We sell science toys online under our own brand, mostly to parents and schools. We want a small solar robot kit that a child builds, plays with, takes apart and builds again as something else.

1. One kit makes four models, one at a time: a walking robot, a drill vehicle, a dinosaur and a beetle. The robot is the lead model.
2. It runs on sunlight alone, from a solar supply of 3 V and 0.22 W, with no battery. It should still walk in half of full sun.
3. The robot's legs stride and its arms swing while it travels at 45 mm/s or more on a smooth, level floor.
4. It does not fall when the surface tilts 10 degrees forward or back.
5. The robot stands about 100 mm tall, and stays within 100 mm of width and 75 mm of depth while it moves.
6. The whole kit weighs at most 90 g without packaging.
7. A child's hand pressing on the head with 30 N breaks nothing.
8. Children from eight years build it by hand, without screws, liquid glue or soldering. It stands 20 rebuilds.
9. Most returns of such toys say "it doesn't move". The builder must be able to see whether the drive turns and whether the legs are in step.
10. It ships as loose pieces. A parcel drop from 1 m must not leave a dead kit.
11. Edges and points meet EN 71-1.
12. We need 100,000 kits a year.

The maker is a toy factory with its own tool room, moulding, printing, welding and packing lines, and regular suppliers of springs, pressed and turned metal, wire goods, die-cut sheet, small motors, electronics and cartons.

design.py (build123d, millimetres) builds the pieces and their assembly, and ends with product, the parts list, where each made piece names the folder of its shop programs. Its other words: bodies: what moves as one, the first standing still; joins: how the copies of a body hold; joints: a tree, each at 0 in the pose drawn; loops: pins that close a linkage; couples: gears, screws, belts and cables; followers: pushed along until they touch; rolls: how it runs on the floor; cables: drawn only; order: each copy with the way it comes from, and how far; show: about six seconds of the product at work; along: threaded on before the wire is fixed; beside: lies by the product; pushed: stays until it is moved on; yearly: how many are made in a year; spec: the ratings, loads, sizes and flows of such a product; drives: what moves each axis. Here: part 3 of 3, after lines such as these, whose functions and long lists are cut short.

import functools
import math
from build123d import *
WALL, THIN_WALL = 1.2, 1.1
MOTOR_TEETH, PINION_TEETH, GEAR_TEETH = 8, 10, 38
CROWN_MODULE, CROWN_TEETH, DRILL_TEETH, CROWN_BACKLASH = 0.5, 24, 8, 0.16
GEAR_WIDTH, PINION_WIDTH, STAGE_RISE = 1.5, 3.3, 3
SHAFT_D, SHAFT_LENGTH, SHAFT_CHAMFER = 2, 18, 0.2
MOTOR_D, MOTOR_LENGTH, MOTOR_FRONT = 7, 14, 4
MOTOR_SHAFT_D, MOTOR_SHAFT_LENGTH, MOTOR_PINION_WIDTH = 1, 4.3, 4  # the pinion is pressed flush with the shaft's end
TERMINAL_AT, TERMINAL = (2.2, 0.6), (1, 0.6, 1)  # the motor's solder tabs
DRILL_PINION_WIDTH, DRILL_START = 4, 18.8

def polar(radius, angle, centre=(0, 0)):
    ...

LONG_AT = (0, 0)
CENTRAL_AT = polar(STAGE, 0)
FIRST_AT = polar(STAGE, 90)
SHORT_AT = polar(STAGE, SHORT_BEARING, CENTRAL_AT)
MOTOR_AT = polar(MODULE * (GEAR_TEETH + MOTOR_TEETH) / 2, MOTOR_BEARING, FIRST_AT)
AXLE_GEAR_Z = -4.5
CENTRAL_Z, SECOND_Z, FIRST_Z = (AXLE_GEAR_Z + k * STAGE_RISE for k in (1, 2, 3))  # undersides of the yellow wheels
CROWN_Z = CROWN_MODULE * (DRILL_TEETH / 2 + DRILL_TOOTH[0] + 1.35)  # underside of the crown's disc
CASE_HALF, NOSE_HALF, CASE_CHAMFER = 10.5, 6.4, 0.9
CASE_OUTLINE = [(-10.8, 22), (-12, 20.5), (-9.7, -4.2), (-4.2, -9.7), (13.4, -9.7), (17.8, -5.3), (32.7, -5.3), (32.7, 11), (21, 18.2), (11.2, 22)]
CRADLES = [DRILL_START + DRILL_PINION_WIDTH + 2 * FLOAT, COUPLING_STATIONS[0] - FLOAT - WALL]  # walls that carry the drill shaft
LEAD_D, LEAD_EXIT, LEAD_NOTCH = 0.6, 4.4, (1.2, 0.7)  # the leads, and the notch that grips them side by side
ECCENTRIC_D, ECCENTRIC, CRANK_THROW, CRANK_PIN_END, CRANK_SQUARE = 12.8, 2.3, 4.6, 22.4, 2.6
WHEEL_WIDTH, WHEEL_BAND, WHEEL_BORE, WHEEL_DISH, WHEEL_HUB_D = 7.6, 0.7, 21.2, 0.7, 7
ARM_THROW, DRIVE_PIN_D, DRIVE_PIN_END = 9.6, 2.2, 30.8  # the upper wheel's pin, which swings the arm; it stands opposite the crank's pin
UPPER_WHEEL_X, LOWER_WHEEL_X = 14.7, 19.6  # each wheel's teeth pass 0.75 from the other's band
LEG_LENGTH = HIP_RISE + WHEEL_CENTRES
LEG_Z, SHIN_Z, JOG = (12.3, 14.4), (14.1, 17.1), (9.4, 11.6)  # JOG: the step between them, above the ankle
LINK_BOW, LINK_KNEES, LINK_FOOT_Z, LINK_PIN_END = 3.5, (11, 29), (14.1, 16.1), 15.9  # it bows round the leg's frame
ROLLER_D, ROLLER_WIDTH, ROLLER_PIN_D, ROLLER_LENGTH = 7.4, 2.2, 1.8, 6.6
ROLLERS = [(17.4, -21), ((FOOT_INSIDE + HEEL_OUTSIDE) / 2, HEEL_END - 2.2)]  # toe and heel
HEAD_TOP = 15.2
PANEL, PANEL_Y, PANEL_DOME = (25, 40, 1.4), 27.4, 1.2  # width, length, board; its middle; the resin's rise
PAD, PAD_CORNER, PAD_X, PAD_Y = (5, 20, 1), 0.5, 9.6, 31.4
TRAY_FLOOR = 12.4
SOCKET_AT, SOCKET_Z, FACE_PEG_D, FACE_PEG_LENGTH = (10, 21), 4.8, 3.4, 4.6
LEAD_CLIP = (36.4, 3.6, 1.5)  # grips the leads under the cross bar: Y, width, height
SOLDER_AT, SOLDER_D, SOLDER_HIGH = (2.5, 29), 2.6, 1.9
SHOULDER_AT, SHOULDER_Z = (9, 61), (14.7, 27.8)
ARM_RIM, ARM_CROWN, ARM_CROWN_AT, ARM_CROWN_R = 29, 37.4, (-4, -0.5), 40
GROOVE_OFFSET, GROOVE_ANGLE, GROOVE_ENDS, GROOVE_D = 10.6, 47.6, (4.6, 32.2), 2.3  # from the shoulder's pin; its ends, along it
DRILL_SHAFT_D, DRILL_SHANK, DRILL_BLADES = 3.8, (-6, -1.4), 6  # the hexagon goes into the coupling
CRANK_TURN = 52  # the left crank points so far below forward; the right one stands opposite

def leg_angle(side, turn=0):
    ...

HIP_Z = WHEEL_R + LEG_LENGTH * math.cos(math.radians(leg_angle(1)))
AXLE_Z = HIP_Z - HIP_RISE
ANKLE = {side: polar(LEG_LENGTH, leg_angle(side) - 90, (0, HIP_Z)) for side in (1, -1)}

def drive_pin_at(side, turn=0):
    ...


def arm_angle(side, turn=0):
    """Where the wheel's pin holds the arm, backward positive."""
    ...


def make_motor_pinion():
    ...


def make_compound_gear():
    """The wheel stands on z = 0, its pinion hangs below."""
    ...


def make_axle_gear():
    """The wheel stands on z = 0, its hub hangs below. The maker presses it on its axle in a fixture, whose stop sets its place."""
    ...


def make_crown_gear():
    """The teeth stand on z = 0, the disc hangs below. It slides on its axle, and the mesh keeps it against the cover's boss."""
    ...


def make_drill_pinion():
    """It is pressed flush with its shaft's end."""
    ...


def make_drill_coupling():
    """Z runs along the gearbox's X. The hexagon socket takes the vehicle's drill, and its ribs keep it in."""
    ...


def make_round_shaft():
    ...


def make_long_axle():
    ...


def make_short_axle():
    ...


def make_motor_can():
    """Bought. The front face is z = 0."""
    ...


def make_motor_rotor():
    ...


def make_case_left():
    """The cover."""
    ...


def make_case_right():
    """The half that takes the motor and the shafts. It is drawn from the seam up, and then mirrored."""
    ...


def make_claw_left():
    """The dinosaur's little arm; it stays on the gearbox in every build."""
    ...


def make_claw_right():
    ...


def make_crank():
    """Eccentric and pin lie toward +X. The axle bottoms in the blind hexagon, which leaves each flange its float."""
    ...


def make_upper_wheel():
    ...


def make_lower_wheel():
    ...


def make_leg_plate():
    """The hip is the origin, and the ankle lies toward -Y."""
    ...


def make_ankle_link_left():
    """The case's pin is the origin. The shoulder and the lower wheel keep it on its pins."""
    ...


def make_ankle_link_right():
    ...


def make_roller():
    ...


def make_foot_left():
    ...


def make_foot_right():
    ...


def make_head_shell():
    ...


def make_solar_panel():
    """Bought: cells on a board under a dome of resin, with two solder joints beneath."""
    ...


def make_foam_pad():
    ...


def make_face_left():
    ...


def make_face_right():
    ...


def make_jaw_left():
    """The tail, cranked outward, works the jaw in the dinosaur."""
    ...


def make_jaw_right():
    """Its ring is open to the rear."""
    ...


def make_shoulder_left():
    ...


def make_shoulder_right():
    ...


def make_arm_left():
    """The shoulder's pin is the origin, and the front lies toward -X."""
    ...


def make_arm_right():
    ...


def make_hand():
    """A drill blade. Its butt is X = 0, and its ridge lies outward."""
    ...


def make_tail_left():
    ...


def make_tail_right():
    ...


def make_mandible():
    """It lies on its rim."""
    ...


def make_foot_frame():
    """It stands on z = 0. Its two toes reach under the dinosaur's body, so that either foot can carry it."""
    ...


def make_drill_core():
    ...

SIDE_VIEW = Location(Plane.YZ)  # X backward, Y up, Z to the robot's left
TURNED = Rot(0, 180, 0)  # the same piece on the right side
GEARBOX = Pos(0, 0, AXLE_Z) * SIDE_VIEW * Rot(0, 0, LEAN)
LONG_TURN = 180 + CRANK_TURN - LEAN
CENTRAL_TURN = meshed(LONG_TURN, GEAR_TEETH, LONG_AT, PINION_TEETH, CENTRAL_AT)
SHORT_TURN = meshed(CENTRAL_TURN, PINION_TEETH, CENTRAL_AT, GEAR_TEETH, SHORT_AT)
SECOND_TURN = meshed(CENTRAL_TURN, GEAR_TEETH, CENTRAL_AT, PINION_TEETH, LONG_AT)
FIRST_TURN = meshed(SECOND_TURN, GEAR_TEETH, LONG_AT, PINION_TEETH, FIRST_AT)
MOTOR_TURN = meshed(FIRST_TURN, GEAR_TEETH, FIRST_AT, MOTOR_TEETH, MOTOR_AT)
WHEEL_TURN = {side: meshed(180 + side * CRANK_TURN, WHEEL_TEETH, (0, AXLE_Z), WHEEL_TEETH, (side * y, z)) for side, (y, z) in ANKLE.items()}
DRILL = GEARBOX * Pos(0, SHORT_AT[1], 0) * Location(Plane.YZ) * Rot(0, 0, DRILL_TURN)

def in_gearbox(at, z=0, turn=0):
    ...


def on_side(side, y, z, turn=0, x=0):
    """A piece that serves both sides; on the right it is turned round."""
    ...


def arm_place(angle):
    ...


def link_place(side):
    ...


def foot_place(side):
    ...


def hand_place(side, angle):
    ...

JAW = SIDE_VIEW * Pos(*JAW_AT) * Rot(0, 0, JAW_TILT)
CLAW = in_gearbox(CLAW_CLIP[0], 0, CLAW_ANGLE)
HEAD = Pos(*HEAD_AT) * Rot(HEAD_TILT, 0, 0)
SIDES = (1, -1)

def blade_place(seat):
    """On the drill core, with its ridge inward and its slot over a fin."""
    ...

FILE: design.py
# The pieces of the other builds, each tilted as it comes to rest. Two of the drill's six blades serve as the hands.
SPARE_BLADES = range(DRILL_BLADES - len(SIDES))
SPARE_DRILL = Pos(-154, 14) * Rot(0, 4.7, 0) * Location(Plane.YZ)
SPARE_TAIL = Pos(-152, 50) * Rot(0, 9.3, 0)
SPARE_MANDIBLE = Pos(-90, -30) * Rot(0, 0, 180) * Rot(0, -6.6, 0)
SPARE_FRAMES = [Pos(-84, -8), Pos(-76, 26) * Rot(0, 0, 180)]


def on_floor(place, part):
    """The place, lowered or raised until the part touches the floor."""
    return Pos(0, 0, -(place * part).bounding_box().min.Z) * place


def spot(place, *at):
    return [round(v, 2) for v in (place * Pos(*at)).position]


def heading(place, *way):
    return [round(v, 3) for v in ((place * Pos(*way)).position - place.position).normalized()]


def lead(side):
    """From a motor tab out of the case's seam, under the face, in a loop behind it and into the head to its solder joint."""
    tab = (MOTOR_AT[0] + TERMINAL_AT[0] + TERMINAL[0] / 2, MOTOR_AT[1] + side * TERMINAL_AT[1], MOTOR_FRONT - MOTOR_LENGTH - TERMINAL[2] / 2)
    gate, seam, top = LEAD_EXIT - side * LEAD_NOTCH[0] / 4, -LEAD_NOTCH[1] / 2, CASE_OUTLINE[0][1]
    way = [(GEARBOX, tab, (1, 0, 0)),
           (GEARBOX, (0.6, tab[1], -7.4), (0.3, 0, 1)),
           (GEARBOX, (gate - 0.5, 17.6 + side * 0.4, -3.4), (0.4, 0.3, 1)),
           (GEARBOX, (gate, top - WALL, seam), (0, 1, 0)),
           (GEARBOX, (gate, top + 0.2, seam), (0, 1, 0)),
           (GEARBOX, (gate + 3, top + 3, side * 0.5), (1, 0, 0)),
           (GEARBOX, (20, 21.6, side * 0.5), (1, -0.3, 0)),
           (GEARBOX, (35, 20.2, side * 0.8), (1, -0.3, 0)),
           (HEAD, (side * 1.6, 46, 0), (0, 1, 0.3)),
           (HEAD, (side * 2, 49.5, 3.6), (0, 0, 1)),
           (HEAD, (side * 0.8, 42, 9.6), (0, -1, 0.2)),
           (HEAD, (side * LEAD_NOTCH[0] / 4, LEAD_CLIP[0], TRAY_FLOOR - WALL - LEAD_D), (0, -1, 0)),
           (HEAD, (side * SOLDER_AT[0], SOLDER_AT[1] + 0.8, TRAY_FLOOR + PAD[2] - SOLDER_HIGH), (0, -1, 0.4))]
    return [["frame", spot(place, *at), heading(place, *toward)] for place, at, toward in way]


def swing(angle, side):
    angles = [angle(side, turn) - angle(side) for turn in range(360)]
    return [round(min(angles) - 0.05, 1), round(max(angles) + 0.05, 1)]


def made(folder, material, finish):
    return {"folder": folder, "material": material, "finish": finish}


def hinge(name, on, at, axis=(1, 0, 0), **more):
    return {"name": name, "type": "hinge", "on": on, "moves": name, "at": list(at), "axis": list(axis), **more}


def put(*copies, way=None, travel=30):
    return {"put": list(copies), **({"from": list(way), "travel": travel} if way else {})}


if __name__ == "__main__":
    gear, axle_gear, shaft, crank = make_compound_gear(), make_axle_gear(), make_round_shaft(), make_crank()
    upper_wheel, lower_wheel, leg, roller = make_upper_wheel(), make_lower_wheel(), make_leg_plate(), make_roller()
    hand, pad, frame, tail, mandible, core = make_hand(), make_foam_pad(), make_foot_frame(), make_tail_right(), make_mandible(), make_drill_core()
    tail_place, drill_place = on_floor(SPARE_TAIL, tail), on_floor(SPARE_DRILL, core)
    assembly = Compound(children=[
        GEARBOX * make_case_right(),  # Case right-1
        GEARBOX * make_case_left(),  # Case left-1
        in_gearbox(MOTOR_AT, MOTOR_FRONT) * make_motor_can(),  # Motor can-1
        in_gearbox(MOTOR_AT, MOTOR_FRONT) * make_motor_rotor(),  # Motor rotor-1
        in_gearbox(MOTOR_AT, MOTOR_FRONT + MOTOR_SHAFT_LENGTH - MOTOR_PINION_WIDTH, MOTOR_TURN) * make_motor_pinion(),  # Motor pinion-1
        in_gearbox(FIRST_AT, FIRST_Z, FIRST_TURN) * gear,  # Compound gear-1
        in_gearbox(LONG_AT, SECOND_Z, SECOND_TURN) * gear,  # Compound gear-2
        in_gearbox(CENTRAL_AT, CENTRAL_Z, CENTRAL_TURN) * gear,  # Compound gear-3
        in_gearbox(FIRST_AT) * shaft,  # Round shaft-1
        in_gearbox(CENTRAL_AT) * shaft,  # Round shaft-2
        DRILL * Pos(0, 0, DRILL_START + SHAFT_LENGTH / 2) * shaft,  # Round shaft-3
        in_gearbox(LONG_AT, 0, LONG_TURN) * make_long_axle(),  # Long axle-1
        in_gearbox(SHORT_AT, 0, SHORT_TURN) * make_short_axle(),  # Short axle-1
        in_gearbox(LONG_AT, AXLE_GEAR_Z + GEAR_WIDTH, LONG_TURN) * TURNED * axle_gear,  # Axle gear-1
        in_gearbox(SHORT_AT, AXLE_GEAR_Z + GEAR_WIDTH, SHORT_TURN) * TURNED * axle_gear,  # Axle gear-2
        in_gearbox(SHORT_AT, CROWN_Z, SHORT_TURN) * TURNED * make_crown_gear(),  # Crown gear-1
        DRILL * Pos(0, 0, DRILL_START) * make_drill_pinion(),  # Drill pinion-1
        DRILL * make_drill_coupling(),  # Drill coupling-1
        CLAW * make_claw_left(),  # Claw left-1
        CLAW * make_claw_right(),  # Claw right-1
        *[on_side(side, 0, AXLE_Z, 180 + side * CRANK_TURN) * crank for side in SIDES],  # Crank
        *[on_side(side, 0, AXLE_Z, 180 + side * CRANK_TURN, UPPER_WHEEL_X) * upper_wheel for side in SIDES],  # Upper wheel
        *[on_side(side, 0, HIP_Z, side * leg_angle(side)) * leg for side in SIDES],  # Leg plate
        link_place(1) * make_ankle_link_left(),  # Ankle link left-1
        link_place(-1) * make_ankle_link_right(),  # Ankle link right-1
        *[on_side(side, *ANKLE[side], WHEEL_TURN[side], LOWER_WHEEL_X) * lower_wheel for side in SIDES],  # Lower wheel
        foot_place(1) * make_foot_left(),  # Foot left-1
        foot_place(-1) * make_foot_right(),  # Foot right-1
        *[foot_place(side) * on_side(side, y, ROLLER_D / 2, 0, x) * roller for side in SIDES for x, y in ROLLERS],  # Roller
        SIDE_VIEW * make_face_left(),  # Face left-1
        SIDE_VIEW * make_face_right(),  # Face right-1
        JAW * make_jaw_left(),  # Jaw left-1
        JAW * make_jaw_right(),  # Jaw right-1
        HEAD * make_head_shell(),  # Head shell-1
        *[HEAD * Pos(side * PAD_X, PAD_Y, TRAY_FLOOR) * pad for side in SIDES],  # Foam pad
        HEAD * Pos(0, PANEL_Y, TRAY_FLOOR + PAD[2]) * make_solar_panel(),  # Solar panel-1
        SIDE_VIEW * make_shoulder_left(),  # Shoulder left-1
        SIDE_VIEW * make_shoulder_right(),  # Shoulder right-1
        arm_place(arm_angle(1)) * make_arm_left(),  # Arm left-1
        arm_place(arm_angle(-1)) * make_arm_right(),  # Arm right-1
        hand_place(1, arm_angle(1)) * hand,  # Hand-1
        hand_place(-1, arm_angle(-1)) * hand,  # Hand-2
        drill_place * core,  # Drill core-1
        *[drill_place * blade_place(seat) * hand for seat in SPARE_BLADES],  # Hand
        tail_place * make_tail_left(),  # Tail left-1
        tail_place * tail,  # Tail right-1
        on_floor(SPARE_MANDIBLE, mandible) * mandible,  # Mandible-1
        *[place * frame for place in SPARE_FRAMES],  # Foot frame
    ])

GREEN, SMOKE = ("ABS", "#a4d233 plastic"), ("PC", "#4a4a50 clear")
WHITE, STEEL = ("acetal (POM)", "white plastic"), ("cold-heading steel C10C", "nickel")
MOTOR = "DC motor 7 x 14, 1.2 V 75 mA 10000 rpm"
LEFT, RIGHT, UP = (1, 0, 0), (-1, 0, 0), (0, 0, 1)
NOSEWARD, HEAD_UP = heading(GEARBOX, 1, 0, 0), heading(HEAD, 0, 0, 1)
LIMBS = [(1, "left", 1, LEFT), (-1, "right", 2, RIGHT)]  # side, its name, number of its copies, the way out
BLADES = {f"Hand-{len(SIDES) + 1 + seat}": seat for seat in SPARE_BLADES}
STEP = GEAR_TEETH / PINION_TEETH
RATIO = GEAR_TEETH / MOTOR_TEETH * STEP ** 3
MOTOR_RPM, MOTOR_TORQUE, MOTOR_STALL, GEAR_EFFICIENCY = 10000, 0.00005, 0.000065, 0.65  # N m; the panel's 75 mA limit the stall torque

product = {
    "name": "Four-mode solar robot kit, built as the biped",
    "yearly": 100000,
    "pieces": {
        **{name: made(name.lower().replace(" ", "_"), *SMOKE) for name in ("Case right", "Case left", "Crank", "Upper wheel", "Lower wheel", "Leg plate", "Ankle link left", "Ankle link right", "Foot frame")},
        **{name: made(name.lower().replace(" ", "_"), *GREEN) for name in (
            "Head shell", "Face left", "Face right", "Jaw left", "Jaw right", "Shoulder left", "Shoulder right", "Arm left", "Arm right", "Hand",
            "Foot left", "Foot right", "Roller", "Claw left", "Claw right", "Drill coupling", "Drill core", "Tail left", "Tail right", "Mandible")},
        "Motor pinion": made("motor_pinion", *WHITE),
        "Drill pinion": made("drill_pinion", *WHITE),
        "Axle gear": made("axle_gear", *WHITE),
        "Compound gear": made("compound_gear", "acetal (POM)", "#f5cf14 plastic"),
        "Crown gear": made("crown_gear", "acetal (POM)", "#d3281c plastic"),
        "Round shaft": made("round_shaft", *STEEL),
        "Long axle": made("long_axle", *STEEL),
        "Short axle": made("short_axle", *STEEL),
        "Foam pad": made("foam_pad", "foam", "white foam"),
        "Motor can": {"bought": MOTOR, "finish": "nickel", "material": "steel", "grams": 2.4},
        "Motor rotor": {"bought": MOTOR, "finish": "steel", "material": "steel", "grams": 0.1},
        "Solar panel": {"bought": "solar panel 40 x 25, 3 V 75 mA, resin coated", "finish": "#141a33 plastic", "material": "epoxy", "grams": 3.8},
    },
    "bodies": {
        "frame": ["Case right-1"],
        "motor": ["Motor rotor-1", "Motor pinion-1"],
        "first gear": ["Compound gear-1"],
        "second gear": ["Compound gear-2"],
        "central gear": ["Compound gear-3"],
        "long axle": ["Long axle-1", "Axle gear-1", "Crank-1", "Crank-2", "Upper wheel-1", "Upper wheel-2"],
        "short axle": ["Short axle-1", "Axle gear-2", "Crown gear-1"],
        "drill output": ["Round shaft-3", "Drill pinion-1", "Drill coupling-1"],
        **{f"{name} {body}": copies for _, name, n, _ in LIMBS for body, copies in (
            ("leg", [f"Leg plate-{n}"]), ("link", [f"Ankle link {name}-1"]), ("foot", [f"Foot {name}-1"]), ("wheel", [f"Lower wheel-{n}"]),
            ("toe roller", [f"Roller-{2 * n - 1}"]), ("heel roller", [f"Roller-{2 * n}"]), ("arm", [f"Arm {name}-1", f"Hand-{n}"]))},
    },
    "joins": [
        ["Case left-1", "Case right-1", "snap"],
        ["Motor can-1", "Case right-1", "press"],
        ["Motor pinion-1", "Motor rotor-1", "press"],
        ["Axle gear-1", "Long axle-1", "press"],
        ["Axle gear-2", "Short axle-1", "press"],
        ["Drill pinion-1", "Round shaft-3", "press"],
        ["Drill coupling-1", "Round shaft-3", "press"],
        *[join for _, name, n, _ in LIMBS for join in (
            [f"Crank-{n}", "Long axle-1", "press"],
            [f"Upper wheel-{n}", f"Crank-{n}", "snap"],
            [f"Leg plate-{n}", f"Case {name}-1", "snap"],
            [f"Claw {name}-1", f"Case {name}-1", "press"],
            [f"Face {name}-1", f"Case {name}-1", "snap"],
            [f"Shoulder {name}-1", f"Case {name}-1", "press"],
            [f"Shoulder {name}-1", f"Face {name}-1", "snap"],
            [f"Jaw {name}-1", f"Face {name}-1", "press"],
            ["Head shell-1", f"Face {name}-1", "snap"],
            [f"Hand-{n}", f"Arm {name}-1", "press"],
            [f"Arm {name}-1", f"Shoulder {name}-1", "snap"],
            [f"Lower wheel-{n}", f"Foot {name}-1", "snap"],
            [f"Roller-{2 * n - 1}", f"Foot {name}-1", "snap"],
            [f"Roller-{2 * n}", f"Foot {name}-1", "snap"],
            [f"Foam pad-{n}", "Head shell-1", "glue"],  # the pads are self-adhesive on both faces
            ["Solar panel-1", f"Foam pad-{n}", "glue"])],
        ["Tail left-1", "Tail right-1", "press"],
        *[[copy, "Drill core-1", "press"] for copy in BLADES],
    ],
    "beside": ["Drill core-1", *BLADES, "Tail left-1", "Tail right-1", "Mandible-1", "Foot frame-1", "Foot frame-2"],
    "joints": [
        *[hinge(name, "frame", spot(GEARBOX, *at, z)) for name, at, z in (
            ("long axle", LONG_AT, 0), ("central gear", CENTRAL_AT, CENTRAL_Z), ("second gear", LONG_AT, SECOND_Z),
            ("first gear", FIRST_AT, FIRST_Z), ("motor", MOTOR_AT, 0), ("short axle", SHORT_AT, 0))],
        hinge("drill output", "frame", spot(DRILL, 0, 0, CRADLES[1]), NOSEWARD),
        *[joint for side, name, n, _ in LIMBS for joint in (
            hinge(f"{name} leg", "frame", (side * CASE_HALF, 0, HIP_Z), range=swing(leg_angle, side)),
            hinge(f"{name} link", "frame", spot(link_place(side), 0, 0, side * sum(LEG_Z) / 2), range=swing(leg_angle, side)),
            hinge(f"{name} foot", f"{name} leg", (side * SHIN_Z[1], *ANKLE[side]), range=[-end for end in swing(leg_angle, side)[::-1]]),
            hinge(f"{name} wheel", f"{name} foot", (side * (LOWER_WHEEL_X + WHEEL_WIDTH / 2), *ANKLE[side])),
            *[hinge(f"{name} {end} roller", f"{name} foot", spot(foot_place(side), side * x, y, ROLLER_D / 2)) for end, (x, y) in zip(("toe", "heel"), ROLLERS)],
            hinge(f"{name} arm", "frame", (side * ARM_RIM, *SHOULDER_AT), range=swing(arm_angle, side)))],
    ],
    # On each side: the eccentric in the leg's window, the link on the foot's pin, and the upper wheel's pin in the arm's groove
    "loops": [loop for side, name, _, _ in LIMBS for loop in (
        {"between": [f"{name} leg", "long axle"], "type": "slot", "at": [side * sum(LEG_Z) / 2, *polar(-side * ECCENTRIC, CRANK_TURN, (0, AXLE_Z))], "axis": [1, 0, 0], "along": [0, *polar(1, 90 + leg_angle(side))]},
        {"between": [f"{name} link", f"{name} foot"], "at": list((link_place(side) * Pos(0, -LEG_LENGTH, side * sum(LINK_FOOT_Z) / 2)).position), "axis": [1, 0, 0]},
        {"between": [f"{name} arm", "long axle"], "type": "slot", "at": [side * (ARM_RIM + DRIVE_PIN_END) / 2, *drive_pin_at(side)], "axis": [1, 0, 0], "along": [0, *polar(1, GROOVE_ANGLE + arm_angle(side))]})],
    "couples": [
        {"follows": "central gear", "drive": "long axle", "ratio": -STEP, "between": ["Compound gear-3", "Axle gear-1"]},
        {"follows": "second gear", "drive": "central gear", "ratio": -STEP, "between": ["Compound gear-2", "Compound gear-3"]},
        {"follows": "first gear", "drive": "second gear", "ratio": -STEP, "between": ["Compound gear-1", "Compound gear-2"]},
        {"follows": "motor", "drive": "first gear", "ratio": -GEAR_TEETH / MOTOR_TEETH, "between": ["Motor pinion-1", "Compound gear-1"]},
        {"follows": "short axle", "drive": "central gear", "ratio": -1 / STEP, "between": ["Axle gear-2", "Compound gear-3"]},
        {"follows": "drill output", "drive": "short axle", "ratio": -CROWN_TEETH / DRILL_TEETH, "between": ["Drill pinion-1", "Crown gear-1"]},
    ],
    "followers": [{"joint": f"{name} wheel", "between": [f"Lower wheel-{n}", f"Upper wheel-{n}"], "pushed": True} for _, name, n, _ in LIMBS],
    "drives": [{"joint": "long axle", "by": ["Motor can-1", "Motor rotor-1"], "rated": round(MOTOR_TORQUE * RATIO * GEAR_EFFICIENCY, 4), "peak": round(MOTOR_STALL * RATIO * GEAR_EFFICIENCY, 4), "speed": round(6 * MOTOR_RPM / RATIO)}],
    "rolls": {"along": [0, -1, 0], "driven_by": "left wheel", "wheels": [["left wheel", "Lower wheel-1"], *[wheel for _, name, n, _ in LIMBS for wheel in (
        [f"{name} toe roller", f"Roller-{2 * n - 1}"], [f"{name} heel roller", f"Roller-{2 * n}"])]]},
    # One rail: the kit's panel, 3 V open and 75 mA shorted, straight to the kit's 1.2 V motor. The panel's current limits torque and heat.
    # Its voltage follows light and load: the drive's speed is that at 1.2 V, and on a level floor in full sun it is over twice that.
    # The red lead runs from the plus joint to one motor tab, and the black one back. There is no switch, plug or driver: shade stops the toy.
    "cables": [{"d": LEAD_D, "finish": finish, "through": lead(side)} for side, finish in ((1, "red plastic"), (-1, "black plastic"))],
    # Panel, leads and motor come soldered together, so the head is built first: the motor is passed through its window, and it lies beside the gearbox until its turn.
    # The right crank is the long axle's bearing while the gearbox is open.
    "order": [
        {"group": "head", "steps": [put("Head shell-1"), put("Foam pad-1", "Foam pad-2", way=HEAD_UP), put("Solar panel-1", way=HEAD_UP)]},
        put("Case right-1"),
        {"group": "motor", "steps": [put("Motor can-1", "Motor rotor-1"), put("Motor pinion-1", way=LEFT)]},
        put("@motor", way=LEFT),
        {"group": "long axle", "steps": [put("Long axle-1"), put("Axle gear-1", way=RIGHT)]},
        put("@long axle", way=LEFT),
        put("Crank-2", way=RIGHT),
        {"group": "short axle", "steps": [put("Short axle-1"), put("Axle gear-2", way=RIGHT)]},
        put("@short axle", way=LEFT),
        put("Round shaft-1", "Round shaft-2", way=LEFT),
        *[put(f"Compound gear-{n}", way=LEFT) for n in (3, 2, 1)],
        {"group": "drill output", "steps": [put("Round shaft-3"), put("Drill coupling-1", way=NOSEWARD), put("Drill pinion-1", way=[-v for v in NOSEWARD])]},
        put("@drill output", way=LEFT),
        put("Crown gear-1", way=LEFT),
        put("Case left-1", way=LEFT),
        put("Crank-1", way=LEFT),
        *[step for _, name, n, out in LIMBS for step in (
            put(f"Claw {name}-1", way=out),
            {"group": f"{name} leg", "steps": [put(f"Foot {name}-1"), put(f"Roller-{2 * n - 1}", f"Roller-{2 * n}", way=(0, 0, -1), travel=15), put(f"Leg plate-{n}", way=out)]},
            put(f"@{name} leg", way=out),
            put(f"Ankle link {name}-1", way=out),
            put(f"Upper wheel-{n}", way=out),
            put(f"Lower wheel-{n}", way=out),
            put(f"Face {name}-1", way=out),
            put(f"Shoulder {name}-1", way=out),
            put(f"Jaw {name}-1", way=out))],
        put("@head", way=HEAD_UP),
        *[step for _, name, n, out in LIMBS for step in (
            {"group": f"{name} arm", "steps": [put(f"Arm {name}-1"), put(f"Hand-{n}", way=out)]},
            put(f"@{name} arm", way=out))],
        {"group": "drill", "steps": [put("Drill core-1"), *[put(copy, way=heading(SPARE_DRILL, *polar(1, seat * 360 / DRILL_BLADES), 0), travel=15) for copy, seat in BLADES.items()]]},
        {"group": "tail", "steps": [put("Tail right-1"), put("Tail left-1", way=heading(SPARE_TAIL, 0, 0, 1))]},
        *[put(spare, way=UP) for spare in ("@drill", "@tail", "Mandible-1", "Foot frame-1", "Foot frame-2")],
    ],
    "show": [{"move": {"long axle": -1080}, "seconds": 6, "steady": True}],
    "spec": {"size": [None, None, 100], "grams": 57, "volts": 3, "watts": 0.22,
             "loads": [{"on": "Head shell-1", "newtons": 30, "way": [0, 0, -1], "at": spot(HEAD, 0, y, z)} for y, z in ((SOCKET_AT[1], TRAY_FLOOR), (5, HEAD_TOP))]},
}
